We grind and polish warehouse floors under contract and hire machines to partner firms.
We want a ride-on floor grinding machine that carries its own dust extractor.

1. Volume is 60 machines a year. Works cost should stay below €70,000 each.
2. It must grind at least 1.4 m wide in one pass and leave no untouched strip. The load on the tools must be adjustable up to 980 kg.
3. It must travel at 25 m/min or more, with a 100 kg driver in the seat or by radio control.
4. It must pass goods lifts and doors: at most 3.7 m long, 1.75 m wide and 2.1 m high, and at most 3,200 kg. A site crane must be able to lift it level.
5. It should climb a short 23 degree loading ramp under its own drive, not grinding.
6. Supply is 400 V three-phase from a 100 A outlet, with 48.5 kW installed for grinding, suction and travel. It must also move about a site for two hours without mains.
7. It must take our stock diamond pads: 90 mm across, 10 mm high, with three 8 mm pins on a 60 mm circle. One person must reach every pad without crawling under the machine, and nothing raised may fall if power or pressure is lost.
8. Dust must stay in over hollows of 8 mm and high spots of 15 mm, grinding dry or wet.
9. Final filtration is to class H13. The extractor must come off at floor level and roll away.
10. Halls reach 40 °C. Electrical equipment needs IP54 protection and must stay in air below 55 °C.

The maker is a mid-sized machine builder with machining, gear cutting, sheet metal, welding and paint shops. It can call on foundries, forges, plastics and rubber moulders, extruders, electronics assemblers and the usual component dealers.

The designer's answer:

**What the floor and the doors ask**

The tools need 980 kg, yet the whole machine may weigh only 3,200 kg and must still steer. The lift limits the length to 3.7 m, with the extractor on board. These two points settle the layout: heads in front, two driven wheels close behind them, one castor further aft, and the extractor at the tail.

**Two heads whose paths overlap**

One head that covers 1.4 m would need a casing about 1.44 m deep. Two heads side by side need 0.86 m, so a single head would stretch the machine from 3.34 to about 3.9 m. It loses.

Each head carries four 278 mm discs on a 270 mm radius and sweeps a radius of 409 mm. With centres 732 mm apart the two paths overlap by 86 mm, so no strip is missed. The discs would then collide if the heads turned freely. Staggering the heads until their circles clear takes √(818² − 732²) = 365 mm of length, which just breaks the limit.

So the carriers are geared together by two 122-tooth rings of module 6 and stand 45 degrees apart. The discs keep more than 30 mm between them, with or without power. Electronic timing alone would lose them in a power cut.

**Eight discs from two motors**

Eight disc motors would need eight drives and slip rings, which the cost aim does not allow. Each head has one bought 18.5 kW motor instead. Its 28-tooth pinion drives four idlers, and each idler drives one disc. A 13-tooth pinion on each idler shaft rolls round a fixed gear of 110 teeth and so turns the carrier. The ratio is 1 − 54 × 110 / (28 × 13) = −15.3: at 1,950 rpm the carrier turns at 127 and the discs at about 1,200.

Each disc then gets 18,500 / 4 / 125 rad/s = 37 Nm. Under 1,200 N, with pads on a 92 mm radius, that covers a friction of 37 / (1,200 × 0.092) = 0.34, less the gear losses; the pads' real friction is to be measured.

The motor pinion, idler and output gears are case-hardened 16MnCr5 and run in a sand-cast A356 case under a 25 mm aluminium lid. The fixed gear is 42CrMo4 and sits above the lid in a greased shroud. At 120 cases a year a casting pattern pays. Lid and timing ring each locate by one round dowel hole and one radial slot, so the long distance between dowels needs no tight tolerance.

**Pressing down without losing grip**

The floating head puts about 780 kg on the tools, and the lift cylinders can add 200 kg. That leaves an estimated 300 kg on the drive wheels: 1.8 kN of grip at a friction of 0.6, against some 0.4 kN of rolling drag. It is enough for a straight, level lane only. For turns and reversing the arms carry 400 kg of the head, which brings the drive wheels above 1,100 kg.

Each wheel has a 2 kW, 48 V servo motor and a 125:1 reducer, giving 720 Nm rated and 1,800 Nm peak. Steering is by speed difference, which saves a steering axle. With the full load on the tools the castor sees about 2,990 − 980 − 300 = 1,710 kg, and it is rated for 2,000.

**Tipping the heads**

Two cranked 20 mm S355 arms pass behind the motors to one cross shaft. The head's weight acts less than 0.6 m from that shaft: 780 × 9.81 × 0.6 = 4.6 kNm at most, and the arms add about 0.2. Two 50 mm cylinders at 120 bar push 23.6 kN each. On their shortest lever of 141 mm they give 6.6 kNm.

At 56 degrees of lift the pads face forward and partly down, between 0.3 and 1 m above the floor. Load-holding and hose-burst valves hold the arms, and two 25 mm plungers then lock them. One plunger alone would see an estimated 350 MPa in bending, so both are to be used.

**A skirt that rises and falls**

A skirt fixed to the cover would leave a gap over every hollow. The discs are therefore guarded by a separate 2 mm steel ring that stands on its own rubber lip. Slots let it drop 10 mm and rise 20 mm on four guides. A pile strip fills the 8 mm gap to the cover.

**An extractor that comes off**

An extractor fixed to the frame could not roll away. This one hangs by four pins on a carriage between two mast channels, and 163 mm of lowering puts it on its own castors. It weighs about 380 kg, or 3.7 kN, against the ram's 23.6 kN. Acetal shoes 500 mm apart take the overhang. The pins lie in 40 mm slots, so the ram cannot press the extractor onto its castors.

A cyclone in the left half of the shell takes out the coarse dust before three H13 cartridges in the right half. A 7.5 kW side-channel blower draws the air through.

**Power and cool air**

The two inverters draw 37 A each, the extractor 16 A and the charger 6 A: 96 A in all. A 48 V, 210 Ah battery drives wheels and hydraulics.

The cabinet gives off an estimated 1,350 W. A rise of 10 K needs 1,350 / (1.13 × 1,005 × 10) = 0.119 m³/s, or 428 m³/h. Two filter fans of 470 m³/h free flow blow in through the door, and the air leaves through filters in both side walls.

**Making sixty a year**

Press tools would never pay at this number. The frame is laser-cut, folded and welded, mostly from S235, with a 20 mm deck and rails, whose weight also serves the wheels. Pins, housings and shafts are turned. The head cover is vacuum-formed ABS on a one-sided tool, which serves the cost aim. Motors, reducers, bearings, cylinders, blower, castors, seat and switchgear are bought.

**Hoses, assembly and service**

Motor leads run under the deck through sealed entry frames and loop slackly beneath the cross shaft. There is no room there for a loop of suction hose, so the two 60 mm head hoses are stretch hoses that give the 160 mm the lift needs. They will wear before the fixed hose does. The 76 mm suction hose above the roof has a cam-lever coupling, which must be opened before the extractor is set down.

The chassis is welded first, then gets arms, wheels, switchgear, battery and seat. The two grinding units are built separately and hung under the head deck with their rings in mesh. Two pull pins join the head to the arms. The extractor is built on its platform and pinned on last.

**Check against the brief**

1. Volume: the processes suit 60 a year. Cost: not costed; the parts list must be priced against €70,000 before release. The two geared motors, the formed cover and the laser-cut frame serve it.
2. Width: met, 1.54 m over the diamond segments, with no strip. Load: 980 kg is met on straight, level lanes only. In turns the tools keep about 380 kg: do you need more there?
3. Speed: met, 24 rpm × π × 0.41 m = 31 m/min against 25. Seat control: met, by joystick. Radio: the receiver is fitted, but its hand-held transmitter isn't in the model yet and must be added.
4. Size: met. Length is 3.34 m, and about 3.5 m part-way through a head tip. Width is 1.59 m. Height is 1.78 m, and 1.86 m with the extractor fully hoisted. Mass: met, 2,890 kg against 3,200, with a cable boom, of which the model has only the socket. Crane: two 20 mm eyes and a sling round the cross shaft; level hang and proof load to be tested.
5. Ramp: torque met for a short time only, since 2,990 kg needs about 1,175 Nm a wheel, between the rated 720 and the peak of 1,800. The climb itself is missed: it asks for a friction of at least 0.6 even before the slope shifts weight to the castor. Roll the extractor off first: its castors hang 0.9 m behind the machine's and need 0.9 × tan 23° = 0.38 m of height at the ramp's foot, but fully hoisted they have 0.163 + 0.087 = 0.25 m. Then winch the machine with its heads uphill, as it would tip forward the other way round; whether the tipped heads clear the ramp's foot is to be checked. We see no cheap way to give the drive wheels that much grip: is loading by winch, in two parts, acceptable to you?
6. Supply: 48.5 kW is met, 2 × 18.5 + 7.5 + 2 × 2. The 96 A leave only 4 A in hand, and the 100 A main breaker trips earlier in cabinet air of 50 °C: its derating must be worked out before release, and the draw measured. Two hours without mains: a nominal 10 kWh allows less than 5 kW on average; to be tested.
7. Pads: met, by bought adapters with 8.2 mm holes on the 60 mm circle. Reach: met with the heads tipped, from the front and 0.3 to 1 m above the floor. Holding: valves and locks are fitted; to be tested.
8. Floor: the travel suffices with a new lip, 10 mm down and 20 mm up, of which pad wear takes 5; a worn lip uses up part of the drop, so it must be replaced before 10 − 8 = 2 mm has worn away. But the ring is stiff: it bridges hollows narrower than the head, and a local high spot props it up, so gaps open under the lip. There the need is missed, and the lip must get spare length and enough give to follow the floor by itself. Dust escape is to be tested.
9. H13: the cartridges meet it; their seating is to be leak-tested. Roll-off: met, once the hose is uncoupled, the supply and camera leads are unplugged and the four pins are drawn.
10. Heat: about 50 °C expected in the main cabinet in a 40 °C hall; to be tested, as is its IP54 sealing. The extractor's own small cabinet has no vents, since 5 mm slots would let dust and splashes in. The seams beside its top are welded tight, and its fascia lies on silicone sealant. It still misses IP54, since its door has no gasket and leaves gaps of 0.5 mm and more. The door's floor slides under the cabinet's bare edges and would wipe a gasket there. Before release the cabinet must get a floor and a flat rim of its own, and the door a gasket with room for it and enough screws to press it all round. It must also be worked out whether the starter, without vents, stays in air below 55 °C. The model lacks that floor, rim and gasket, the room for it and the added screws.

design.py (build123d, millimetres) builds the pieces and their assembly, and ends with product, the parts list, where each made piece names the folder of its shop programs. Its other words: bodies: what moves as one, the first standing still; joins: how the copies of a body hold; joints: a tree, each at 0 in the pose drawn; stops: copies that meet at the end of a range; loops: pins that close a linkage; couples: gears, screws, belts and cables; rolls: how it runs on the floor; cables: drawn only; order: each copy with the way it comes from, and how far; show: about six seconds of the product at work; along: threaded on before the wire is fixed; carries: the load of its use; yearly: how many are made in a year; spec: the ratings, loads, sizes and flows of such a product; drives: what moves each axis; tools: tool points with their payload. Part 1 of 7:

FILE: design.py
"""Ride-on twin-head planetary floor grinder with a carried dust extractor.

x runs aft from the drive axle, y to the machine's right, z up from the floor.
Round pieces lie about z, flat plates on z = 0; frame plates keep the machine's datum in their own plane.
"""
import functools
import math

from build123d import *


# Grinding units
HEAD_X, HEAD_Y = -675, 366
DISC_D, DISC_ORBIT, CARRIER_PHASE = 278, 270, 45
GEAR_MODULE, SUN_TEETH, IDLER_TEETH, OUTPUT_TEETH = 3, 28, 54, 44
RING_MODULE, PINION_TEETH, FIXED_TEETH, PINION_SHIFT = 2, 13, 110, 0.3
BACKLASH, SEAT_GRIP = 0.2, 0.015  # bearing seats are m5
LOWER_SEAT, UPPER_SEAT, END_FLOAT = 62.02, 71.97, 1.4  # the idlers' 6206 floats in H7 on a disc spring; their 6207 is fast in N7
IDLER_ORBIT = GEAR_MODULE * (SUN_TEETH + IDLER_TEETH) / 2
IDLER_TURNS, SETTING_R, SETTING_D, PLUG_D, DRAIN_R = (0, 270, 180, 90), 62, 10, 12, 320
TIMING_MODULE, TIMING_T, TIMING_BORE, TIMING_BACKLASH = 6, 15, 660, 1
TIMING_TEETH = 2 * HEAD_Y // TIMING_MODULE
TIMING_CASE_R, TIMING_WALL_R, TIMING_COLLAR_R, TIMING_COLLAR_T, TIMING_POST_R = 394, 380, 320, 3, 387
TIMING_FLOOR_Z, TIMING_PLATE_T, TIMING_ROOM = 200, 4, 30
TIMING_COVER_Z = TIMING_FLOOR_Z + TIMING_PLATE_T + TIMING_ROOM
TOOL_H, ADAPTER_H, PLATE_T, CUSHION_H, FLANGE_T = 10, 10, 12, 20, 25
PLATE_Z = TOOL_H + ADAPTER_H
CUSHION_Z = PLATE_Z + PLATE_T
FLANGE_Z = CUSHION_Z + CUSHION_H
TOOL_D, TOOL_ORBIT, CUSHION_BOLT_R = 90, 92, 68
SPINDLE_SEAL_Z, SPINDLE_BEARING_Z, HUB_Z, GEAR_Z, GEAR_W = 86, 100, 134, 142, 30
GEAR_TOP, GEAR_BORE = GEAR_Z + GEAR_W, 32
GEAR_KEYWAY, SUN_KEYWAY, SUN_FACES = (GEAR_BORE, 10, 3.3), (42, 12, 3.3), (GEAR_Z - 1, GEAR_TOP + 1)  # DIN 6885: bore, width, depth
GEAR_KEYSEAT, FLANGE_KEYSEAT = ((GEAR_BORE, 10, 5, z, z + 20) for z in (GEAR_Z, FLANGE_Z + 3))
CASE_R, CASE_Z, CASE_FLOOR, CASE_TOP, LID_T, DOWEL_DEPTH = 358, 108, 12, 182, 25, 14
LID_TOP = CASE_TOP + LID_T
DOWEL_SLOT = (10, 8.04)  # length and width of a radial slot for an ISO 2338 8 mm dowel
HOUSING_PILOT, HOUSING_BOLT_R, LID_BOLT_R, HOLDER_BOLT_R, HOLDER_PILOT = 90, 54, 346, 74, 110
FIXED_Z, MAIN_BEARING_Z, FIXED_BOLT_R, REGISTER_D, REGISTER_H = 228, 248, 90, 196, 3
FIXED_TOP, HOLDER_SPACER = MAIN_BEARING_Z + REGISTER_H, 8
GREASE_R, LANCE_Z, LANCE_TIP, LANCE_END = 245, 260, 114, 192
SHROUD_R, SHROUD_BOLT_R, INDEX_R, INDEX_H, INDEX_GAP, TOOL_PIN_R = 170, 181, 280, 90, 3, 30
PINION_FACES, IDLER_FOOT, IDLER_NECK, LEAD_IN = (FIXED_Z - 2, FIXED_TOP + 2), HUB_Z - 15, LID_TOP - 3, 0.8
HUB_PILOT, HUB_BOLT_R, MOTOR_BOLT_R = 370, 202, 150
HEAD_DECK_Z, HEAD_DECK_T, HEAD_DECK_R = 323, 20, 358
HEAD_DECK_TOP, MOTOR_Z = HEAD_DECK_Z + HEAD_DECK_T, HEAD_DECK_Z + 4
MOTOR_D, MOTOR_TOP = 286, 760

# Head cover, skirt and lamp bridge
COVER_T, COVER_R, COVER_DRAFT, COVER_CHAMFER, COVER_RIM_Z = 4, 419, 1.2, 49, 130  # the radius holds at the skirt's bolts
COVER_TOP = HEAD_DECK_TOP + COVER_T
RING_GAP, WIPER_H, WIPER_T = 8, 10, 9  # the gap takes 4 a side of the cover's forming tolerance and 2.5 of its growth at +40 K
RING_R, RING_T, RING_Z, RING_TOP, RING_FLOAT = COVER_R + RING_GAP, 2, 24, 178, (-10, 20)
SKIRT_T, SKIRT_TOP = 4, 64
SKIRT_BOLT_Z, SKIRT_BOLTS_Y, GUIDE_D, GUIDE_L = 148, (-300, 300), 12, 16
BRIDGE_Y, BRIDGE_FRONT, BRIDGE_SHOULDER, BRIDGE_REAR, BRIDGE_TOP, BRIDGE_T = 540, -995, -927, -830, 490, 5
BRIDGE_BOLTS = [(x, s * 500) for x in (-955, -885) for s in (-1, 1)]
LAMP_X, LAMP_Y = -880, 190
SPIGOTS, NOZZLES = [(-440, s * 95) for s in (-1, 1)], [(-985, s * 60) for s in (-1, 1)]
SPIGOT_LEAN, SPIGOT_LENGTH = 55, 100

# Lift arms
PIN_X, PIN_Z, PIN_D, LUG_T = -660, 429, 32, 15
ARM_T, ARM_OUT, ARM_IN, ARM_KNEE_X, ARM_ELBOW_X = 20, 612, 320, -480, -428
LUG_OUT = ARM_OUT + 2 + LUG_T
LUG_IN = ARM_OUT - ARM_T - 2
PIN_GRIP, COLLAR_D, COLLAR_L = LUG_OUT - LUG_IN + LUG_T, 45, 20
PIVOT_X, PIVOT_Z, SHAFT_D, JOURNAL_D = -215, 570, 70, 40
CRANK_X, CRANK_Z, CYLINDER_Y, CYLINDER_BASE_X = -157, 410, 221, 273
FINGER_Y, FINGER_T, FINGER_TIP, FINGER_Z, BUFFER_X, BUFFER_PAD_Y = 415, 15, -445, 420, -412, 392
LIFT_RANGE, PITCH_RANGE = (-2, 56), (-5, 5)
CYLINDER_BORE, ROD_D, EYE_D, EYE_W, CYLINDER_PIN = 50, 30, 50, 30, 25
LOCK_R, LOCK_D, LOCK_THREAD, LOCK_STROKE, LOCK_ANGLE, LOCK_SLOT = 140, 25, 36, 20, 55, 12  # the bolts go in from 52 to 58 degrees of lift
FLAG_R, FLAG_ANGLE, FLAG_TRIP, SENSOR_GAP = 175, -76, 8, 4  # the arm sensors' place from the pivot, and the lift at which they switch
LIFT_CLOSED, LIFT_STROKE, HOIST_CLOSED, HOIST_STROKE = 424, 165, 460, 275  # the strokes end both ranges
LIFT_OUT = CYLINDER_BASE_X - CRANK_X - LIFT_CLOSED
CLEVIS_W, CLEVIS_T, CLEVIS_R, CLEVIS_REACH = 62, 15, 26, 47

# Chassis
FRONT_X, REAR_X, BODY_Y, DECK_Z, DECK_T = -130, 1177, 550, 488, 20
DECK_TOP = DECK_Z + DECK_T
RAIL_Y, RAIL_T, BELLY_Z, SILL_Z, KNUCKLE_Z, SILL_X = 440, 20, 214, 266, 403, 1074
RAIL_IN = RAIL_Y - RAIL_T
ARCH_TOP_X, ARCH_FOOT_X, GUARD_T = 59, 248, 8
GUARD_BOLTS = [(x, 401) for x in (338, 544, 769, 1010)]
BULKHEADS_X, DUCT_Z, DUCT_X = (320, 560), 420, 880
TRUNK_X, TRUNK_Y, TRUNK_Z = (735, 840), (132, 188), 408  # ways for leads and hoses under the deck
DECK_WAY, FRONT_WAY, REAR_WAY, RAIL_WAY = (TRUNK_X[1] - TRUNK_X[0], TRUNK_Y[1] - TRUNK_Y[0]), (130, 318), (1138, -220), (-40, 445)
DUCT_WAY, DUCT_PLATE_T, DUCT_PLATE_LAP = (DUCT_X - 125, DUCT_X + 50, 50), 4, 18
TRUNK_LEADS = {"motor": (147, 476, 18), "resolver": (164, 480, 7), "wheel": (147, 446, 24), "encoder": (160, 426, 7), "lamps": (177, 466, 6)}  # y, z under the deck, diameter
WHEEL_D, WHEEL_IN, WHEEL_OUT, WHEEL_WEB, WHEEL_BOLT_R, AXLE_BOLT_R = 410, 485, 610, 572, 78, 85
AXLE_Z, WHEEL_RATIO = WHEEL_D / 2, 125
CASTOR_X, CASTOR_TRAIL, CASTOR_D, CASTOR_TOP = 970, 60, 260, 335
CASTOR_BOLTS = [(a * 105, b * 90) for a in (-1, 1) for b in (-1, 1)]
STEP_D, STEP_WALL, STEP_Y, STEP_FRONT, STEP_REAR, STEP_BEND = 28, 3, 655, -95, 235, 60
STEP_Z = DECK_Z - STEP_D / 2

# Cab, tower and mast
FLOOR_Z, FLOOR_T, DASH_TOP, FLANK_T, FLANK_KNEE, FLANK_TAIL = 644, 10, 762, 6, 424, 589
FLANK_BOLTS = [(x, z) for x in (-112, -84) for z in (528, 574, 620)]
HATCH_X, HATCH_Y, HATCH_T, HATCH_LAP = (-98, 208), (-490, 140), 6, 20
SEAT_X, SEAT_Z, SEAT_T, WALL_T = 245, 960, 8, 6
SEAT_SLIDE, ARMREST_AT, ARMREST_RISE = 250, (690, 1290), 60
TOWER_X, TOWER_BACK, TOWER_Y, TOWER_TOP, TOWER_CHAMFER, ROOF_T = 797, 1104, 455, 1505, 55, 8
TOWER_IN, TOWER_EAVE, ROOF_Z = TOWER_Y - WALL_T, TOWER_TOP - TOWER_CHAMFER, TOWER_TOP - ROOF_T
SOCKET_AT, SOCKET_Z, EYE_X, EYE_Y, EYE_T = (1035, 325), TOWER_TOP - 58, 875, 330, 20
ROOF_BEAM_X, ROOF_BEAM_T, ROOF_BEAM_Z, CLEAT_AT, CLEAT_H = 923, 20, 1445, (985, 230), 42
RADIO_AT, ISOLATOR_AT, SPARE_WAY = (1060, 1328), (975, 1300), (973, 1402)
RADIO_BOLTS = [(RADIO_AT[0] + 8, RADIO_AT[1] + s * 78) for s in (-1, 1)]  # in both walls; screws blank those on the right
MAST_Y, MAST_BACK, MAST_TOP, MAST_T, MAST_FLANGE = 385, 1254, 1690, 8, 50
CARRIAGE_Y, CHEEK_T, CARRIAGE_Z, CARRIAGE_TOP, SHOES_Z, SHOE_BOLT = 330, 12, 700, 1290, (740, 1240), 25
HITCH_X, HITCHES_Z, HITCH_SLOT, HITCH_D = 1330, (740, 1230), 40, PIN_D - 1
HOIST_DROP = 163 + 25  # to the floor, and on with the hitch pins slack in their slots
RAM_X, RAM_Z, RAM_LENGTH = 1180, DECK_TOP + CLEVIS_REACH, HOIST_CLOSED + HOIST_DROP
PANEL_X, PANEL_Y, PANEL_Z, PANEL_TOP = 1066, 410, 660, 1440
PANEL_MOUNTS = [(s * 385, z) for s in (-1, 1) for z in (770, 1420)]
BATTERY_X, PACK_AT, PUMP_AT = 500, (40, -245), (40, 10)  # oil and water lie under the footwell, away from the switchgear
SEAT_BOLTS = [(x, s * 150) for x in (330, 590) for s in (-1, 1)]
LEDGE_BOLTS = [(x, s * 432) for x in (560, 740) for s in (-1, 1)]
DOOR_FOOT_BOLTS, DOOR_HEAD_BOLTS = [(778, s * 340) for s in (-1, 1)], [(s * 320, 1476) for s in (-1, 1)]
FAN_Y, FAN_Z, FAN_D, FAN_DEEP, FAN_PLENUM, FAN_WALL = 262, 1180, 172, 51, 20, 2.5
FANS_AT = [(s * FAN_Y, FAN_Z) for s in (-1, 1)]
# Under the seat and in the tower, the body is a cabinet to IP54 for battery and switchgear: tight seams, a gasketed door, the seat plate on butyl tape,
# sealed ways for every lead and hose, and filters on the fans and behind both vents
JAMB_Y, DOOR_GASKET_T, DOOR_GAP, SILL_H = 432, 3, 2, 25
JAMB_X = TOWER_X + 3 + DOOR_GAP
DOOR_SIDE_BOLTS = [(s * (JAMB_Y + 8), z) for s in (-1, 1) for z in (1090, 1290)]
AIR_WAY_AT, AIR_WAY, AIR_WAY_BAR = (760, 745), 292, 8  # the usual cut-out of 323 mm cabinet filters, in the door and in both walls
FRAME_W, FRAME_T, MAT_W, MAT_T, LOUVRE_PITCH, LOUVRE_GAP = 323, 22, 300, 12, 12, 10
FRAME_BOLTS = [(a * 153, b * 153) for a in (-1, 1) for b in (-1, 1)]
PEG_D, PEG_L, PEG_HOLE, PEG_RISE = 5.6, 2.8, 6, 155  # frames and fans hang on two pegs each, and only with their top up
FRAME_PEGS, FAN_PEGS = ([(s * aside, PEG_RISE) for s in (-1, 1)] for aside in (40, 70))
AERIAL_AT = (1030, -120)
BOX_Y, BOX_TOP, BOX_FOOT, BOX_HEAD = 290, 1255, (172, 500), (34, 345)
STRUT_DROP, STRUT_ANGLE, STRUT_LENGTH = 24, 40, 265
STRUT_FOOT = (BOX_HEAD[0] + (BOX_FOOT[0] - BOX_HEAD[0]) * STRUT_DROP / (BOX_TOP - SEAT_Z), BOX_TOP - STRUT_DROP)
CONSOLE_X, CONSOLE_Y, CONSOLE_Z, CONSOLE_TOP = (60, 248), (270, 440), 1325, 1372
TANK_X, TANK_Y, TANK_TOP, FILLER_AT = (-112, 228), (195, 443), 900, (-30, 320)
TANK_BOLTS = [(x, 178) for x in (-80, 60, 200)]

# Red side covers
SIDE_T, CROWN_Y, BEVEL, CROWN_RISE = 2, 490, 80, 64
CREASE = ((-126, 742), (405, 990), (880, 1135))
SIDE_SHOULDER, LEFT_NOSE = (1020, 1050), (230, 291)
VENT = ((500, 657), (952, 657), (1001, 617), (1001, 536), (609, 536), (488, 638))
VENT_BOLTS = ((518, 631), (561, 594), (604, 557), (946, 641), (986, 608))
VENT_SLOTS, VENT_PITCH, VENT_SLOT, VENT_LEAN, VENT_X, VENT_Z = 7, 55, 26, 102, 630, (552, 640)
TAB_X = 640

# Dust extractor
PLATFORM_X, PLATFORM_Y, PLATFORM_Z, PLATFORM_TOP, PLATFORM_T = (1289, 2037), 579, 322, 365, 6
PADS_X, PAD_Y, PAD_Z = (1353, 1973), 509, 291
PAD_BOLTS = [(a * 40, b * 30) for a in (-1, 1) for b in (-1, 1)]
UPRIGHT_Y, UPRIGHT_BACK, UPRIGHT_TOP, UPRIGHT_KNEE, UPRIGHT_LIP = 560, 1492, 1488, 1356, 36
GUSSET_TOP, GUSSET_END = 548, (2020, 414)
POST_Y, BEAMS_Z = 352, (600, 915)
SHELL_X, SHELL_Y, SHELL_R, SHELL_T, SHELL_Z, SHELL_TOP = 1747, 366, 280, 2.5, 1047, 1660
SHELL_IN = SHELL_R - SHELL_T
CONE_R, CONE_Z, CONE_ANGLE = 276, 838, 38
NECK_X, NECK_R, NECK_Z, BAG_R, BAG_Z, BAG_TOP = 1713, 149, 825, 187, 650, 810
INLET_D, INLET_Y, INLET_Z, INLET_X = 88.9, -540, 1533, (1200, 1620)
TUBE_SHEET_Z, FILTER_ORBIT, FILTER_D, SUCTION_AT, SUCTION_Z = 1590, 135, 200, (1570, 62), 900
HOOD_R, HOOD_TAPER, HOOD_Z, HOOD_TOP, HOOD_CHAMFER, HOOD_T, HOOD_WAY_Z = 287, 2.5, 1622, 1772, 20, 3, 1732
GASKET_T, GASKET_STOP, DUCT_FLOOR_Z = 4.5, 3, 1460
FILTER_GASKET_T, FILTER_SEAT, FILTER_COLLAR, FILTER_PLAY, FILTER_RIM_D, SPOUT_H = 6, 4, 8, 3, 134, 40
HEADER_Z, HEADER_T = SHELL_TOP + GASKET_STOP, 6
BLOWER_BOLT_R = 190
CABINET_X, CABINET_Y, CABINET_Z, CABINET_KNEE, CABINET_TOP, CABINET_CHIN = 2205, 157, 976, 1050, 1596, 2135
CABINET_BACK = SHELL_X + SHELL_R + 8
CABINET_BOLTS = [(s * 110, z) for s in (-1, 1) for z in (1120, 1540)]
CABINET_DOOR_BOLTS = [(s * 140, 1079) for s in (-1, 1)]
CABINET_TOP_BOLTS = [(CABINET_X - 17, y) for y, _ in CABINET_DOOR_BOLTS]
ENTRY_Z, GLANDS_Y, APPLIANCE_Y, VIDEO_Y, VIDEO_LENGTH = 1012, (-35, -70), 20, 65, 45
BYPASS_X, BYPASS_LEADS = (1520, 1730), {"compressor": (110, 940), "supply": (126, 955), "camera": (142, 955)}  # y, z behind the suction pipe
FASCIA_W, FASCIA_H, FASCIA_Z = 138, 230, 1436
FASCIA_BOLTS = [(a * 58, b * 104) for a in (-1, 1) for b in (-1, 1)]
FASCIA_BUTTONS, FASCIA_SWITCH, FASCIA_GAUGE, FASCIA_KNOB = ((-22, 33), (22, 33), (-22, -15)), (22, -15), (0, 78), (0, -72)

# Controller board
BOARD_L, BOARD_W, BOARD_AT = 160, 100, (75, 1130)
BOARD_HOLES = [(a * 74, b * 44) for a in (-1, 0, 1) for b in (-1, 1)]
PLUGS = {"supply": (58, 42), "fan": (20, 42), "valves": (-26, 42), "safety": (-58, 42), "pump": (-60, -42), "camera": (-42, -42), "lamps": (-18, -42), "display": (26, -42), "console": (56, -42),
         "radio": (10, 20), "service": (-10, -20), "left servo": (70, 20), "right servo": (70, -20)}
# Switchgear on the main panel: width, height, depth and the places of its copies
SWITCHGEAR = {
    "Inverter": (200, 330, 190, [(-265, 960), (265, 960)]),
    "Servo drive": (110, 160, 60, [(-290, 1320), (290, 1320)]),
    "Main breaker": (80, 120, 75, [(115, 1345)]),
    "Branch breaker": (54, 90, 70, [(195, 1345)]),
    "Charger breaker": (54, 90, 70, [(-180, 1345)]),
    "Inverter breaker": (54, 90, 70, [(-376, 1300), (376, 1300)]),
    "Brake resistor": (160, 60, 40, [(-265, 715), (265, 715)]),
    "Main contactor": (75, 120, 110, [(0, 1345)]),
    "Safety relay": (45, 100, 110, [(-110, 1345)]),
    "Converter": (100, 150, 50, [(-85, 1130)]),
    "Charger": (190, 150, 90, [(-55, 880)]),
    "Battery contactor": (70, 90, 70, [(105, 880)]),
    "Control fuse": (22, 40, 35, [(105, 1000)]),
    "Charger fuse": (22, 70, 35, [(75, 1000)]),
    "Pack fuse": (22, 70, 35, [(135, 1000)]),
}
SIDES = (-1, 1)
X, Y, Z = Vector(1, 0, 0), Vector(0, 1, 0), Vector(0, 0, 1)


# ---------------------------------------------------------------- features

def at_angle(r, angle):
    return r * math.cos(math.radians(angle)), r * math.sin(math.radians(angle))


def circle_of(r, count, start=0):
    return [at_angle(r, start + k * 360 / count) for k in range(count)]


def outline(*corners, mode=Mode.ADD):
    """Sketch feature: a polygon. A third number rounds that corner, a negative one chamfers it."""
    points = []
    for k, corner in enumerate(corners):
        here = Vector(corner[:2])
        if len(corner) > 2 and corner[2] < 0:
            points += [here - (Vector(corners[n % len(corners)][:2]) - here).normalized() * corner[2] for n in (k - 1, k + 1)]
        else:
            points.append(here)
    face = Face(Wire.make_polygon(points))
    for corner in corners:
        if len(corner) > 2 and corner[2] > 0:
            face = face.fillet_2d(corner[2], [face.vertices().sort_by_distance((*corner[:2], 0))[0]])
    add(face if face.normal_at().Z > 0 else -face, mode=mode)


def discs(d, *places, mode=Mode.ADD):
    with Locations(*places):
        Circle(d / 2, mode=mode)


def holes(d, *places):
    discs(d, *places, mode=Mode.SUBTRACT)


def span(x0, x1, y0, y1, r=0, mode=Mode.ADD):
    """Sketch feature: a rectangle between limits."""
    outline((x0, y0, r), (x1, y0, r), (x1, y1, r), (x0, y1, r), mode=mode)


def oval(r, half, mode=Mode.ADD):
    """Sketch feature: two half rounds about y = +-half, joined by straights."""
    SlotCenterToCenter(2 * half, 2 * r, rotation=90, mode=mode)


def turned(*profile, mode=Mode.ADD, at=(0, 0)):
    """Revolves the (r, z) outline about an upright axis."""
    with BuildSketch(Plane((*at, 0), X, -Y)) as section:
        outline(*profile)
    revolve(section.sketch, Axis((*at, 0), Z), mode=mode)


def block(x0, x1, y0, y1, z0, z1, r=0, mode=Mode.ADD):
    with BuildSketch(Plane.XY.offset(z0)) as plan:
        span(x0, x1, y0, y1, r)
    extrude(plan.sketch, z1 - z0, mode=mode)


def rods(d, length, way, *starts, mode=Mode.ADD):
    with Locations(*[Plane(start, z_dir=way) for start in starts]):
        Cylinder(d / 2, length, align=(Align.CENTER, Align.CENTER, Align.MIN), mode=mode)


def drill(d, depth, way, *starts):
    rods(d, depth, way, *starts, mode=Mode.SUBTRACT)


def countersink(m, z, way, *places):
    """Seats for ISO 10642 heads in the face at z."""
    head, clear = 1.12 * m + 0.2, CLEAR[m] / 2
    for place in places:
        turned((0, z), (head, z), (clear, z + way * (head - clear)), (0, z + way * (head - clear)), mode=Mode.SUBTRACT, at=place)


def lead_in(d, z, way, *places):
    """Chamfers the mouths of upright bores in the face at z."""
    for place in places:
        turned((0, z), (d / 2 + LEAD_IN, z), (d / 2, z + way * LEAD_IN), (0, z + way * LEAD_IN), mode=Mode.SUBTRACT, at=place)


def keyseat(d, width, depth, z0, z1):
    """DIN 6885 seat in a shaft, on its +x side."""
    with BuildSketch(Plane.YZ.offset(d / 2 - depth)) as seat:
        with Locations((0, (z0 + z1) / 2)):
            SlotOverall(z1 - z0, width, rotation=90)
    extrude(seat.sketch, depth + 1, mode=Mode.SUBTRACT)


def keyway(d, width, depth, z0, z1):
    """DIN 6885 way through a hub, on its +x side."""
    block(0, d / 2 + depth, -width / 2, width / 2, z0, z1, mode=Mode.SUBTRACT)


def dowel_slots(z0, z1, *places):
    """Slots that point at the axis: a dowel in one sets the piece's turn, whatever its distance from the other fits."""
    with BuildSketch(Plane.XY.offset(z0)) as slots:
        with Locations(*[Location((x, y, 0), math.degrees(math.atan2(y, x))) for x, y, *_ in places]):
            SlotOverall(*DOWEL_SLOT)
    extrude(slots.sketch, z1 - z0, mode=Mode.SUBTRACT)


def teeth(module, count, z0, z1, shift=0, backlash=BACKLASH):
    """A wheel with involute teeth of 20 degrees, one of them on +x."""
    pitch = module * count / 2
    base, root, tip = pitch * math.cos(math.radians(20)), pitch - module * (1.25 - shift), pitch + module * (1 + shift)
    involute = lambda r: math.tan(a := math.acos(min(base / r, 1))) - a
    thick = module * (math.pi / 2 + 2 * shift * math.tan(math.radians(20))) - backlash / 2
    half = lambda r: math.degrees(thick / 2 / pitch + involute(pitch) - involute(r))
    edges, step, radii = [], 360 / count, (root, pitch, tip)
    for k in range(count):
        rise, fall = ([at_angle(r, k * step + way * half(r)) for r in radii] for way in (-1, 1))
        edges += [Edge.make_three_point_arc(*rise), Edge.make_line(rise[-1], fall[-1]), Edge.make_three_point_arc(*fall[::-1]), Edge.make_line(fall[0], at_angle(root, (k + 1) * step - half(root)))]
    extrude(Pos(0, 0, z0) * Face(Wire(edges)), z1 - z0, dir=Z)


def tooth_lead(module, count, z, way, shift=0):
    """Chamfers the ends of teeth that slide into mesh at z."""
    tip = module * (count / 2 + 1 + shift)
    turned((tip - 2, z), (tip + 1, z), (tip + 1, z + 3 * way), mode=Mode.SUBTRACT)


def folded(t, r, metal, *panels):
    """Bent sheet, t thick with inside radius r, from the sharp corners of one of its faces.

    The metal lies to the side `metal` of the first panel. Each further panel is a flange:
    its first two corners are its bend line, on an edge of an earlier panel.
    """
    panels = [[Vector(c) for c in panel] for panel in panels]
    faces = [Face(Wire.make_polygon(panel)) for panel in panels]
    first = faces[0].normal_at()
    sides, bends, whole = [first if first.dot(Vector(metal)) > 0 else -first], [], list(faces)
    for k, (a, b, *_) in enumerate(panels[1:], 1):
        parent = next(n for n in range(k) if whole[n].distance_to((a + b) / 2) < 0.01)
        along, into = (b - a).normalized(), []
        for n in (parent, k):
            way = whole[n].normal_at().cross(along)
            into.append(way if whole[n].is_inside((a + b) / 2 + way * 0.5) else -way)
        angle, spin = (-into[0]).get_angle(into[1]), (-into[0]).cross(into[1]).normalized()
        sides.append(sides[parent].rotate(Axis((0, 0, 0), spin), angle))
        radius = r + t if into[1].dot(sides[parent]) > 0 else -r
        back = abs(radius) * math.tan(math.radians(angle / 2))
        for n, way in zip((parent, k), into):
            ends = [end + along * s * 1.2 * t for end, s in ((a, -1), (b, 1))]
            cuts = [[ends[0] - way, ends[1] - way, ends[1] + way * back, ends[0] + way * back]]
            for end, far, s in ((a, ends[0], -1), (b, ends[1], 1)):
                if n == parent and whole[n].is_inside(end + along * s * 3 * t + way * 0.1):  # bend relief
                    cuts.append([end, far, far + way * (back + t), end + way * (back + t)])
            for cut in cuts:
                faces[n] = (faces[n] - Face(Wire.make_polygon(cut))).faces().sort_by(SortBy.AREA)[-1]
        bends.append((parent, k, a, along, (b - a).length, into, back, radius, spin, angle))
    solids = [Solid.extrude(face, side * t) for face, side in zip(faces, sides)]
    for parent, k, a, along, length, into, back, radius, spin, angle in bends:
        low, high = 0, length
        for n, way in zip((parent, k), into):
            seats = [(v - a).dot(along) for v in map(Vector, faces[n].vertices()) if abs((v - a).dot(way) - back) < 1e-4]
            low, high = max(low, min(seats)), min(high, max(seats))
        p, q = (a + along * s + into[0] * back for s in (low, high))
        section = Face(Wire.make_polygon([p, q, q + sides[parent] * t, p + sides[parent] * t]))
        solids.append(Solid.revolve(section, angle, Axis(p + sides[parent] * radius, spin)))
    add(solids[0].fuse(*solids[1:], tol=1e-5))


def flange(a, b, reach, trim=(0, 0)):
    """Corners of a flange on the bend line a to b; trim shortens that line at its ends."""
    a, b = Vector(a), Vector(b)
    along = (b - a).normalized()
    a, b = a + along * trim[0], b - along * trim[1]
    return [a, b, b + Vector(reach), a + Vector(reach)]


def at_y(y, *points):
    return [(x, y, z) for x, z in points]


def at_x(x, *points):
    return [(x, y, z) for y, z in points]


def at_z(z, *points):
    return [(x, y, z) for x, y in points]


def rolled(r, t, z0, z1, arc=360):
    """A rolled sheet of outside radius r, centred on +x; a full ring keeps a seam gap on -x."""
    arc = arc - math.degrees(0.4 / r) * (arc == 360)
    with BuildSketch(Plane.XZ.rotated((0, 0, -arc / 2))) as section:
        span(r - t, r, z0, z1)
    revolve(section.sketch, Axis.Z, arc)


def skin(face, t, toward):
    """Sheet of thickness t on that side of a curved face, with edges square to it."""
    add(Solid.thicken(face, t if face.normal_at().dot(toward) > 0 else -t))


def oval_body(half, *profile, mode=Mode.ADD):
    """The (r, z) outline carried round two half rounds about y = +-half."""
    with BuildSketch(Plane.XZ.offset(-half)) as section:
        outline(*profile)
    face = section.sketch.face()
    end, middle = Solid.revolve(face, 180, Axis((0, half, 0), Z)), Solid.extrude(face, -2 * half * Y)
    add(end.fuse(middle, end.rotate(Axis.Z, 180), middle.rotate(Axis.Z, 180)).clean(), mode=mode)


def plate(t):
    """Makes a function that draws a sketch into one that gives the plate cut from it."""
    def cutter(draw):
        @functools.wraps(draw)
        def make(*args):
            with BuildPart() as piece:
                with BuildSketch():
                    draw(*args)
                extrude(amount=t)
            return piece.part
        return make
    return cutter


def tube(d, wall, length):
    with BuildPart() as piece:
        with BuildSketch():
            Circle(d / 2)
            Circle(d / 2 - wall, mode=Mode.SUBTRACT)
        extrude(amount=length)
    return piece.part


def box_tube(w, h, wall, length):
    with BuildPart() as piece:
        with BuildSketch():
            RectangleRounded(w, h, 2 * wall)
            RectangleRounded(w - 2 * wall, h - 2 * wall, wall, mode=Mode.SUBTRACT)
        extrude(amount=length)
    return piece.part


# ---------------------------------------------------------------- standard parts

CLEAR = {3: 3.4, 4: 4.5, 5: 5.5, 6: 6.6, 8: 9, 10: 11, 12: 13.5, 16: 17.5}
PITCH = {3: 0.5, 4: 0.7, 5: 0.8, 6: 1, 8: 1.25, 10: 1.5, 12: 1.75, 16: 2}
FINE_PITCH = {PLUG_D: 1.5, 18: 1, LOCK_THREAD: 2}  # of plugs, sensors and plungers
CAP_HEAD = {3: (5.5, 2.5), 4: (7, 3), 5: (8.5, 4), 6: (10, 5), 8: (13, 6), 10: (16, 8), 12: (18, 10), 16: (24, 14)}
BUTTON_HEAD = {3: (5.7, 1.65, 2), 4: (7.6, 2.2, 2.5), 5: (9.5, 2.75, 3), 6: (10.5, 3.3, 4), 8: (14, 4.4, 5), 10: (17.5, 5.5, 6)}
HEX_HEAD = {5: (8, 3.5), 6: (10, 4), 8: (13, 5.3), 10: (16, 6.4), 12: (18, 7.5)}


def hexagon(flats, z0, z1, mode=Mode.ADD):
    with BuildSketch(Plane.XY.offset(z0)) as plan:
        RegularPolygon(flats / 2, 6, major_radius=False)
    extrude(plan.sketch, z1 - z0, mode=mode)


@functools.cache
def make_screw(name):
    kind, size = name.split()
    m, length = map(int, size[1:].split("x"))
    shank = [(0, -length), (m / 2, -length, -0.1 * m)]
    with BuildPart() as screw:
        if kind == "ISO4762":
            head, key = CAP_HEAD[m]
            turned(*shank, (m / 2, 0), (head / 2, 0), (head / 2, m, -0.1 * m), (0, m))
            hexagon(key, 0.45 * m, m, Mode.SUBTRACT)
        elif kind == "ISO7380":
            head, high, key = BUTTON_HEAD[m]
            turned(*shank, (m / 2, 0), (head / 2, 0), (head / 2, 0.15 * high), (0.42 * head, 0.6 * high), (0.62 * key, high), (0, high))
            hexagon(key, 0.35 * high, high, Mode.SUBTRACT)
        elif kind == "ISO10642":
            turned(*shank, (m / 2, -0.62 * m), (1.12 * m, 0), (0, 0))
            hexagon({8: 5, 10: 6, 12: 8}[m], -0.44 * m, 0, Mode.SUBTRACT)
        else:
            flats, high = HEX_HEAD[m]
            turned(*shank, (m / 2, 0), (0, 0))
            hexagon(flats, 0, high)
    return screw.part


def make_nut(m, flats, high):
    with BuildPart() as nut:
        hexagon(flats, 0, high)
        Hole(m / 2)
    return nut.part


def make_washer(bore, d, t):
    return tube(d, (d - bore) / 2, t)


def make_grommet(hole, t, *leads):
    """For a wall from z = 0 to t. With leads (x, y, diameter), a diaphragm shuts it and grips each of them."""
    r = hole / 2
    with BuildPart() as grommet:
        turned((r - 4, -3, 1), (r + 1.5, -3, 1), (r + 1.5, 0), (r, 0), (r, t), (r + 1.5, t), (r + 1.5, t + 3, 1), (r - 4, t + 3, 1))
        if leads:
            rods(hole - 6, 3, Z, (0, 0, t / 2 - 1.5))
        for x, y, d in leads:
            drill(d, t, Z, (x, y, 0))
    return grommet.part


def make_blind_grommet(hole, t):
    r = hole / 2
    with BuildPart() as grommet:
        turned((0, -1.5), (r + 1.5, -1.5, 1), (r + 1.5, 0), (r, 0), (r, t), (r + 1.5, t), (r + 1.5, t + 3, 1), (r - 4, t + 3, 1), (r - 4, 1), (0, 1))
    return grommet.part


def make_edge_guard(long, open_end=False):
    """Lines a way for leads in a 20 mm plate, from x = 0 to long; for a notch its far end is open."""
    half, far = (TRUNK_Y[1] - TRUNK_Y[0]) / 2, long + 20 * open_end
    with BuildPart() as guard:
        block(0, far, -half, half, 0, 20, 10)
        for z in (-2, 20):
            block(-1.5, far + 1.5, -half - 1.5, half + 1.5, z, z + 2, 11.5)
        block(2, far - 2, 2 - half, half - 2, -2, 22, 8, Mode.SUBTRACT)
        if open_end:
            block(long - 0.5, far + 2, -2 * half, 2 * half, -2, 22, mode=Mode.SUBTRACT)
    return guard.part


def make_hose_cuff(d):
    """The end of a suction hose, with its worm clamp."""
    with BuildPart() as cuff:
        turned((d / 2, 0, -0.5), (d / 2 + 4, 0), (d / 2 + 4, 8), (d / 2 + 5, 8), (d / 2 + 5, 20), (d / 2 + 4, 20), (d / 2 + 4, 40), (d / 2, 40))
        rods(11, 26, Y, (-d / 2 - 8, -13, 14))
    return cuff.part


def make_gland():
    with BuildPart() as gland:
        turned((0, -10), (10, -10, -0.5), (10, 0), (11, 0), (11, 24, 4), (0, 24))
        hexagon(24, 0, 6)
        hexagon(24, 10, 18)
        drill(12, 34, Z, (0, 0, -10))
    return gland.part


def make_earth_stud():
    with BuildPart() as stud:
        turned((0, 0), (7, 0), (7, 2), (3, 2), (3, 12, -0.6), (0, 12))
    return stud.part


def make_earth_lug():
    with BuildPart() as lug:
        with BuildSketch():
            with Locations((5, 0)):
                SlotCenterToCenter(10, 12)
            holes(6.4, (0, 0))
        extrude(amount=1)
        rods(7, 14, Z, (11, 0, 0))
    return lug.part


def make_grease_nipple():
    with BuildPart() as nipple:
        turned((0, -6), (3, -6, -0.5), (3, 0), (2.4, 0), (2.4, 6), (3.25, 7), (3.25, 10, 2), (0, 10))
        hexagon(7, 0, 3)
    return nipple.part


def make_line_fitting():
    with BuildPart() as fitting:
        turned((0, -6), (3, -6, -0.5), (3, 0), (5, 0), (5, 14, -1), (0, 14))
        hexagon(10, 0, 5)
    return fitting.part


def make_oil_plug():
    with BuildPart() as plug:
        turned((0, -12), (PLUG_D / 2, -12, -1), (PLUG_D / 2, 0), (8.5, 0), (8.5, 4.5, -0.5), (0, 4.5))
        hexagon(6, -2.5, 4.5, Mode.SUBTRACT)
    return plug.part


def make_disc_spring():
    """Drawn free; the bearing's outer ring presses it down to the end float."""
    with BuildPart() as spring:
        turned((20.25, 0), (30.75, 1.1), (30.75, 1.8), (20.25, 0.7))
    return spring.part


def make_lock_nut(m, d, high):
    with BuildPart() as nut:
        turned((m / 2, 0), (d / 2, 0, -2), (d / 2, high, -0.5), (m / 2, high))
        with PolarLocations(d / 2, 4):
            Box(4, 5, 3 * high, mode=Mode.SUBTRACT)
    return nut.part


def make_inner_ring(d, outer, width):
    """Inner ring with its rolling elements and shields."""
    land, race = d / 2 + 0.15 * (outer - d), outer / 2 - 0.15 * (outer - d)
    with BuildPart() as ring:
        turned((d / 2, 0, -1), (land, 0), (land, 1), (race - 0.05, 1), (race - 0.05, 0.3 * width), (race + 1.5, 0.3 * width), (race + 1.5, 0.7 * width),
               (race - 0.05, 0.7 * width), (race - 0.05, width - 1), (land, width - 1), (land, width), (d / 2, width, -1))
    return ring.part


def make_outer_ring(d, outer, width):
    race, low, high = outer / 2 - 0.15 * (outer - d), 0.3 * width - 0.05, 0.7 * width + 0.05
    with BuildPart() as ring:
        turned((race, 0), (outer / 2, 0, -1), (outer / 2, width, -1), (race, width), (race, high), (race + 1.55, high), (race + 1.55, low), (race, low))
    return ring.part


def make_seal(d, outer, width):
    with BuildPart() as seal:
        turned((d / 2 + 1, 0), (outer / 2, 0, -0.5), (outer / 2, width), (outer / 2 - 2.5, width), (outer / 2 - 2.5, 2.5), (d / 2 + 3, 2.5), (d / 2 + 3, width - 1), (d / 2, width - 2))
    return seal.part


def make_circlip(inner, outer, t):
    with BuildPart() as clip:
        turned((inner / 2, 0), (outer / 2, 0), (outer / 2, t), (inner / 2, t))
        block(0, outer, -inner / 12, inner / 12, 0, t, mode=Mode.SUBTRACT)
    return clip.part


def make_key(width, high, length):
    with BuildPart() as key:
        with BuildSketch(Plane.YZ):
            with Locations((0, length / 2)):
                SlotOverall(length, width, rotation=90)
        extrude(amount=high)
    return key.part


def make_dowel(d, length):
    with BuildPart() as dowel:
        turned((0, 0), (d / 2, 0, -0.5), (d / 2, length, -0.5), (0, length))
    return dowel.part


def make_ring_pin():
    """Quick-release pin along z through a collar: head and ring above it, the sprung ball below."""
    r = COLLAR_D / 2
    with BuildPart() as pin:
        turned((0, -r - 9), (3, -r - 9, -1), (3, r), (5.5, r), (5.5, r + 10, -1), (0, r + 10))
        with Locations((1.9, 0, -r - 1.6)):
            Sphere(2)
        with Locations(Location((0, 0, r + 19), (90, 0, 0))):
            Torus(14, 1.3)
    return pin.part


def make_rubber_mount(d, high, m, *studs):
    with BuildPart() as mount:
        turned((0, 0), (d / 2, 0, -1), (d / 2, high, -1), (0, high))
        for z, length in zip((high, 0), studs):
            rods(m, length, Z if z else -Z, (0, 0, z))
    return mount.part


def make_spacer(m, flats, length, stud):
    """Hexagon spacer with a stud below and a tapped hole above."""
    with BuildPart() as spacer:
        hexagon(flats, 0, length)
        rods(m, stud, -Z, (0, 0, 0))
        drill(m, min(3 * m, length - 2), -Z, (0, 0, length))
    return spacer.part


def cylinder_eye(pin, neck):
    block(-0.4 * EYE_D, 0.4 * EYE_D, -EYE_W / 2, EYE_W / 2, min(pin, neck), max(pin, neck))
    rods(EYE_D, EYE_W, Y, (0, -EYE_W / 2, pin))
    drill(CYLINDER_PIN + 0.1, EYE_W, Y, (0, -EYE_W / 2, pin))


def make_barrel(closed, stroke):
    """Hydraulic cylinder along z, its base pin along y at the origin, banjo ports toward -x, each on a hose-burst valve."""
    front, neck, floor, r = closed - 41, EYE_D / 2 + 4, 51, CYLINDER_BORE / 2
    gland = floor + 36 + stroke
    with BuildPart() as barrel:
        turned((0, neck), (r + 5, neck, -2), (r + 5, front, -2), (0, front))
        rods(24, r + 25, -X, (0, 0, floor + 4), (0, 0, gland))
        with BuildSketch(Plane.YZ.offset(-r)):
            with Locations((0, floor + 4), (0, gland)):
                RegularPolygon(13.5, 6, major_radius=False)
        extrude(amount=-10)
        cylinder_eye(0, neck)
        turned((0, floor), (r, floor), (r, gland), (ROD_D / 2 + 0.05, gland), (ROD_D / 2 + 0.05, front), (0, front), mode=Mode.SUBTRACT)
    return barrel.part


def make_piston_rod(closed):
    tail, r = 51, CYLINDER_BORE / 2 - 0.05
    neck = closed - EYE_D / 2 - 4
    with BuildPart() as piston:
        turned((0, tail), (r, tail), (r, tail + 36), (ROD_D / 2, tail + 36), (ROD_D / 2, neck), (0, neck))
        cylinder_eye(closed, neck)
    return piston.part


# ---------------------------------------------------------------- grinding units

def make_diamond_tool():
    with BuildPart() as tool:
        turned((0, 5), (TOOL_D / 2, 5), (TOOL_D / 2, TOOL_H), (0, TOOL_H))
        with PolarLocations(31, 5):
            Cylinder(12, 5, align=(Align.CENTER, Align.CENTER, Align.MIN))
        rods(8, 5, Z, *at_z(TOOL_H, *circle_of(TOOL_PIN_R, 3, 60)))  # drive pins
    return tool.part


def taper_slot(r0, r1, play=0):
    """Corners of a tool slot between two radii; it narrows outward, so that spinning wedges the adapter."""
    half = lambda r: 9 - (r - 72) / 20 - play
    return (r0, -half(r0), 3), (r1, -half(r1), 3), (r1, half(r1), 3), (r0, half(r0), 3)


def make_tool_adapter():
    with BuildPart() as adapter:
        turned((0, 0), (TOOL_D / 2 + 1, 0), (TOOL_D / 2 + 1, ADAPTER_H, -1), (0, ADAPTER_H))
        with BuildSketch(Plane((-TOOL_ORBIT, 0, ADAPTER_H))):
            outline(*taper_slot(82, 122, 0.15))
        extrude(amount=8)
        drill(8.2, 6, Z, *at_z(0, *circle_of(TOOL_PIN_R, 3, 60)))
    return adapter.part


def make_tool_plate():
    with BuildPart() as piece:
        with BuildSketch():
            Circle(DISC_D / 2)
            holes(25, (0, 0))
            holes(36, *circle_of(CUSHION_BOLT_R, 3))
            holes(CLEAR[10], *circle_of(CUSHION_BOLT_R, 3, 60))
            with PolarLocations(0, 6, 30):
                outline(*taper_slot(72, 126), mode=Mode.SUBTRACT)
        extrude(amount=PLATE_T)
        countersink(10, 0, 1, *circle_of(CUSHION_BOLT_R, 3, 60))
    return piece.part


@plate(CUSHION_H)
def make_cushion():
    """Rubber coupling disc; every second of its six steel bushes is tapped."""
    Circle(CUSHION_BOLT_R + 19)
    holes(62, (0, 0))
    holes(CLEAR[10], *circle_of(CUSHION_BOLT_R, 3))
    holes(10, *circle_of(CUSHION_BOLT_R, 3, 60))


def make_drive_flange():
    with BuildPart() as piece:
        with BuildSketch():
            outline(*[(*at_angle(r, 120 * k + a), 10) for k in range(3) for r, a in ((86, -13), (86, 13), (34, 60))])
            holes(GEAR_BORE, (0, 0))
            holes(10, *circle_of(CUSHION_BOLT_R, 3))
        extrude(amount=FLANGE_T)
        lead_in(GEAR_BORE, FLANGE_T, -1, (0, 0))
        keyway(*GEAR_KEYWAY, 0, FLANGE_T)
    return piece.part


HUB_FIT = GEAR_BORE / 2 - 0.015


def seat(d):
    """Radius of the journal for a bearing of that bore."""
    return (d + SEAT_GRIP) / 2


def make_spindle():
    collar = FLANGE_Z + FLANGE_T
    with BuildPart() as spindle:
        turned((0, FLANGE_Z - 10), (15, FLANGE_Z - 10, -1), (15, FLANGE_Z - 2), (13.8, FLANGE_Z - 2), (13.8, FLANGE_Z + 1), (HUB_FIT, FLANGE_Z + 1, -0.5), (HUB_FIT, collar), (21, collar, -1),
               (21, SPINDLE_BEARING_Z, -0.5), (seat(35), SPINDLE_BEARING_Z), (seat(35), HUB_Z - 1, -0.5), (HUB_FIT, HUB_Z - 1), (HUB_FIT, GEAR_TOP - 1, -0.5), (13.8, GEAR_TOP - 1), (13.8, GEAR_TOP + 2),
               (15, GEAR_TOP + 2), (15, GEAR_TOP + 9, -1), (0, GEAR_TOP + 9))
        keyseat(*FLANGE_KEYSEAT)
        keyseat(*GEAR_KEYSEAT)
    return spindle.part


def make_spindle_housing():
    nose, top, groove = SPINDLE_SEAL_Z - 2, HUB_Z + 6, SPINDLE_BEARING_Z - 2.65
    with BuildPart() as housing:
        turned((36, nose, -1), (44, nose, -1), (44, CASE_Z - 10), (63, CASE_Z - 10, -1), (63, CASE_Z, -0.5), (HOUSING_PILOT / 2 - 0.05, CASE_Z), (HOUSING_PILOT / 2 - 0.05, top, -1), (31, top),
               (31, HUB_Z), (36, HUB_Z), (36, SPINDLE_BEARING_Z), (37.5, SPINDLE_BEARING_Z), (37.5, groove), (36, groove))
        drill(CLEAR[8], 10, -Z, *at_z(CASE_Z, *circle_of(HOUSING_BOLT_R, 4, 45)))
    return housing.part


def gear_bore(d, z0, z1):
    turned((0, z0), (d / 2 + 0.5, z0), (d / 2, z0 + 0.5), (d / 2, z1 - 0.5), (d / 2 + 0.5, z1), (0, z1), mode=Mode.SUBTRACT)


def gear_wheel(count, *setting_holes):
    with BuildPart() as gear:
        turned((0, HUB_Z), (22, HUB_Z, -0.5), (22, GEAR_Z), (0, GEAR_Z))
        teeth(GEAR_MODULE, count, GEAR_Z, GEAR_TOP)
        gear_bore(GEAR_BORE, HUB_Z, GEAR_TOP)
        keyway(*GEAR_KEYWAY, HUB_Z, GEAR_TOP)
        for place in setting_holes:
            drill(SETTING_D, GEAR_W, Z, (*place, GEAR_Z))
    return gear.part


def make_output_gear():
    return gear_wheel(OUTPUT_TEETH)

def make_idler_gear():
    """One tooth of the wheel and one of its shaft's pinion stand in line with the key; the hole for the setting pin is a quarter turn on.

    Four pins, through the plug holes of the case, keep the idlers timed until the fixed gear and the motor's pinion are in mesh.
    """
    return gear_wheel(IDLER_TEETH, (0, SETTING_R))


def make_idler_shaft():
    with BuildPart() as shaft:
        turned((0, IDLER_FOOT), (seat(30), IDLER_FOOT, -1), (seat(30), HUB_Z + 1), (HUB_FIT, HUB_Z + 1, -0.5), (HUB_FIT, GEAR_TOP), (21, GEAR_TOP, -0.5), (21, CASE_TOP, -0.5), (seat(35), CASE_TOP), (seat(35), IDLER_NECK, -1),
               (10.5, IDLER_NECK), (10.5, PINION_FACES[0]), (0, PINION_FACES[0]))
        keyseat(*GEAR_KEYSEAT)
        teeth(RING_MODULE, PINION_TEETH, *PINION_FACES, PINION_SHIFT)
        tooth_lead(RING_MODULE, PINION_TEETH, PINION_FACES[1], -1, PINION_SHIFT)
    return shaft.part


def make_input_pinion():
    with BuildPart() as gear:
        teeth(GEAR_MODULE, SUN_TEETH, *SUN_FACES)
        tooth_lead(GEAR_MODULE, SUN_TEETH, SUN_FACES[0], 1)
        gear_bore(SUN_KEYWAY[0], *SUN_FACES)
        keyway(*SUN_KEYWAY, *SUN_FACES)
    return gear.part


FIXED_DOWELS, FIXED_DOWEL_DEPTH = circle_of(FIXED_BOLT_R, 2, 22.5), 16
FIXED_SLOTS, FIXED_SLOT_DEPTH = FIXED_DOWELS + circle_of(FIXED_BOLT_R, 2, 22.5 - CARRIER_PHASE), 15


def make_fixed_gear():
    """Centred on the hub's register; two dowels take the torque, in one pair of slots on the left head and the other on the right."""
    with BuildPart() as gear:
        teeth(RING_MODULE, FIXED_TEETH, FIXED_Z, FIXED_TOP, -PINION_SHIFT)
        tooth_lead(RING_MODULE, FIXED_TEETH, FIXED_Z, 1, -PINION_SHIFT)
        gear_bore(140, FIXED_Z, MAIN_BEARING_Z)
        drill(REGISTER_D, REGISTER_H, Z, (0, 0, MAIN_BEARING_Z))
        drill(CLEAR[8], 20, Z, *at_z(FIXED_Z, *circle_of(FIXED_BOLT_R, 8)))
        dowel_slots(MAIN_BEARING_Z - FIXED_SLOT_DEPTH, MAIN_BEARING_Z, *FIXED_SLOTS)
    return gear.part


SPINDLES, IDLERS = circle_of(DISC_ORBIT, 4), circle_of(IDLER_ORBIT, 4)
LID_BOLTS, LID_DOWELS = circle_of(LID_BOLT_R, 8, 22.5), circle_of(LID_BOLT_R, 2, 45)
INDEX_POST, SHROUD_BOLTS = at_angle(INDEX_R, 45), circle_of(SHROUD_BOLT_R, 4, 15)
OIL_PLUGS = [(x + a, y + b) for (x, y), turn in zip(IDLERS, IDLER_TURNS) for a, b in [at_angle(SETTING_R, turn + 90)]] + [at_angle(DRAIN_R, 135)]
HOUSING_BOLTS = [(x + a, y + b) for x, y in SPINDLES for a, b in circle_of(HOUSING_BOLT_R, 4, 45)]


def case_casting(stock=0):
    """The carrier case as cast: that much stock on its rim, round its wall, under its floor and in its bores."""
    low, top, floor = CASE_Z - stock, CASE_TOP + stock, CASE_Z + CASE_FLOOR
    draft = lambda z: (CASE_TOP - z) / 40
    with BuildPart() as case:
        turned((0, low), (CASE_R + 1.6 * stock, low), (CASE_R + stock, top), (CASE_R - 9 - draft(top), top), (CASE_R - 9 - draft(floor), floor, 4), (0, floor))
        for places, r, bore, bottom, boss in ((SPINDLES, 63, HOUSING_PILOT, low, floor + 6), (IDLERS, 40, 54, HUB_Z - 16 - END_FLOAT + stock, HUB_Z - 2)):
            for place in places:
                turned((0, floor - 1), (r + 6, floor - 1), (r + 6, floor), (r + 1, floor, 3), (r, boss, 2), (0, boss), at=place)
                turned((0, bottom), (bore / 2 - stock - 1, bottom, stock * (bottom > low)), (bore / 2 - stock, boss), (0, boss), at=place, mode=Mode.SUBTRACT)
        for place in LID_BOLTS + LID_DOWELS:
            with Locations(Location((*place, floor - 1), math.degrees(math.atan2(*place[::-1])))):
                Cone(9 + draft(floor), 9 + draft(top), top - floor + 1, align=(Align.CENTER, Align.CENTER, Align.MIN))
    return case.part


def make_carrier_case():
    with BuildPart() as case:
        add(case_casting())
        drill(HOUSING_PILOT, 30, Z, *at_z(CASE_Z, *SPINDLES))
        drill(8, 30, Z, *at_z(CASE_Z, *HOUSING_BOLTS))
        drill(LOWER_SEAT, 16 + END_FLOAT, -Z, *at_z(HUB_Z, *IDLERS))
        drill(PLUG_D, CASE_FLOOR, Z, *at_z(CASE_Z, *OIL_PLUGS))
        lead_in(LOWER_SEAT, HUB_Z - 2, -1, *IDLERS)
        lead_in(HOUSING_PILOT, CASE_Z, 1, *SPINDLES)
        drill(8, 22, -Z, *at_z(CASE_TOP, *LID_BOLTS))
        for place in LID_DOWELS:
            turned((0, CASE_TOP), (4, CASE_TOP), (4, CASE_TOP - DOWEL_DEPTH), (0, CASE_TOP - DOWEL_DEPTH - 1.4), at=place, mode=Mode.SUBTRACT)
    return case.part


def make_carrier_lid():
    """The case holds 2.5 litres of gear oil ISO VG 220, which the output gears throw inward from its wall; lid and housings go on with anaerobic flange sealant.

    With the head tipped, the outer plug is turned up for filling and down for draining. One dowel places the lid by a round hole, the other turns it by a slot.
    """
    with BuildPart() as lid:
        with BuildSketch(Plane.XY.offset(CASE_TOP)):
            Circle(CASE_R)
            holes(HOLDER_PILOT, (0, 0))
            holes(62, *IDLERS)
            holes(CLEAR[8], *LID_BOLTS)
            holes(8, LID_DOWELS[0])
            holes(12, *circle_of(HOLDER_BOLT_R, 4, 45))
        extrude(amount=LID_T)
        dowel_slots(CASE_TOP, LID_TOP, LID_DOWELS[1])
        drill(UPPER_SEAT, 17, Z, *at_z(CASE_TOP, *IDLERS))
        drill(50, 3, Z, *at_z(CASE_TOP, *SPINDLES))
        drill(10, 17, -Z, *at_z(LID_TOP, INDEX_POST))
        lead_in(UPPER_SEAT, CASE_TOP, 1, *IDLERS)
    return lid.part


HOLDER_TOP = MAIN_BEARING_Z + 40 + HOLDER_SPACER + 20
TIMING_TURN = 360 / TIMING_TEETH / 8  # on its lid, so that a tooth meets a gap with the carriers 45 degrees apart
TIMING_BOLTS, TIMING_DOWELS, TIMING_MARKS = ([Vector(place).rotate(Axis.Z, -TIMING_TURN) for place in places] for places in (LID_BOLTS, LID_DOWELS, [at_angle(LID_BOLT_R, 90)]))


@plate(TIMING_T)
def timing_blank():
    """The lid's screws and dowels hold the ring; its 5 mm mark is set to face a dowel of the other carrier."""
    Circle(HEAD_Y + TIMING_MODULE)
    holes(TIMING_BORE, (0, 0))
    holes(CLEAR[8], *TIMING_BOLTS)
    holes(8, TIMING_DOWELS[0])
    holes(5, *TIMING_MARKS)


def make_timing_ring():
    """The rings of the two carriers mesh, so the interleaving discs stay 32 mm apart with or without power.

    They run in grease, in the sealed timing case. The left inverter leads and the right one follows 5% short of its share, so that the flanks
    stay in touch; the teeth bear only the difference, 5.3 kN when one drive fails.
    """
    with BuildPart() as ring:
        teeth(TIMING_MODULE, TIMING_TEETH, 0, TIMING_T, backlash=TIMING_BACKLASH)
        add(timing_blank(), mode=Mode.INTERSECT)
        dowel_slots(0, TIMING_T, TIMING_DOWELS[1])
    return ring.part


def make_holder():
    face, seat_top = LID_TOP + 12, MAIN_BEARING_Z + 39
    with BuildPart() as holder:
        turned((47, LID_TOP - 8, -0.5), (HOLDER_PILOT / 2 - 0.05, LID_TOP - 8, -1), (HOLDER_PILOT / 2 - 0.05, LID_TOP), (92, LID_TOP, -0.5), (92, face, -0.5), (59.5, face), (59.5, MAIN_BEARING_Z, -0.5), (seat(110), MAIN_BEARING_Z),
               (seat(110), seat_top - 1), (53.4, seat_top - 1), (53.4, seat_top + 3), (55, seat_top + 3), (55, HOLDER_TOP, -1.5), (47, HOLDER_TOP, -0.5))
        drill(CLEAR[12], 12, Z, *at_z(LID_TOP, *circle_of(HOLDER_BOLT_R, 4, 45)))
        countersink(12, face, -1, *circle_of(HOLDER_BOLT_R, 4, 45))
    return holder.part


def make_holder_spacer():
    """Lifts the nut clear of the hub's shoulder."""
    with BuildPart() as ring:
        turned((55.1, 0, -0.5), (62, 0, -0.5), (62, HOLDER_SPACER, -0.5), (55.1, HOLDER_SPACER, -0.5))
    return ring.part


HUB_FLANGE_R, HUB_FLANGE_Z, HUB_BARREL_R, HUB_EYE_R, HUB_WELL_R = 218, 303, 104, 70.5, 88  # the well takes a KM22 nut and its socket
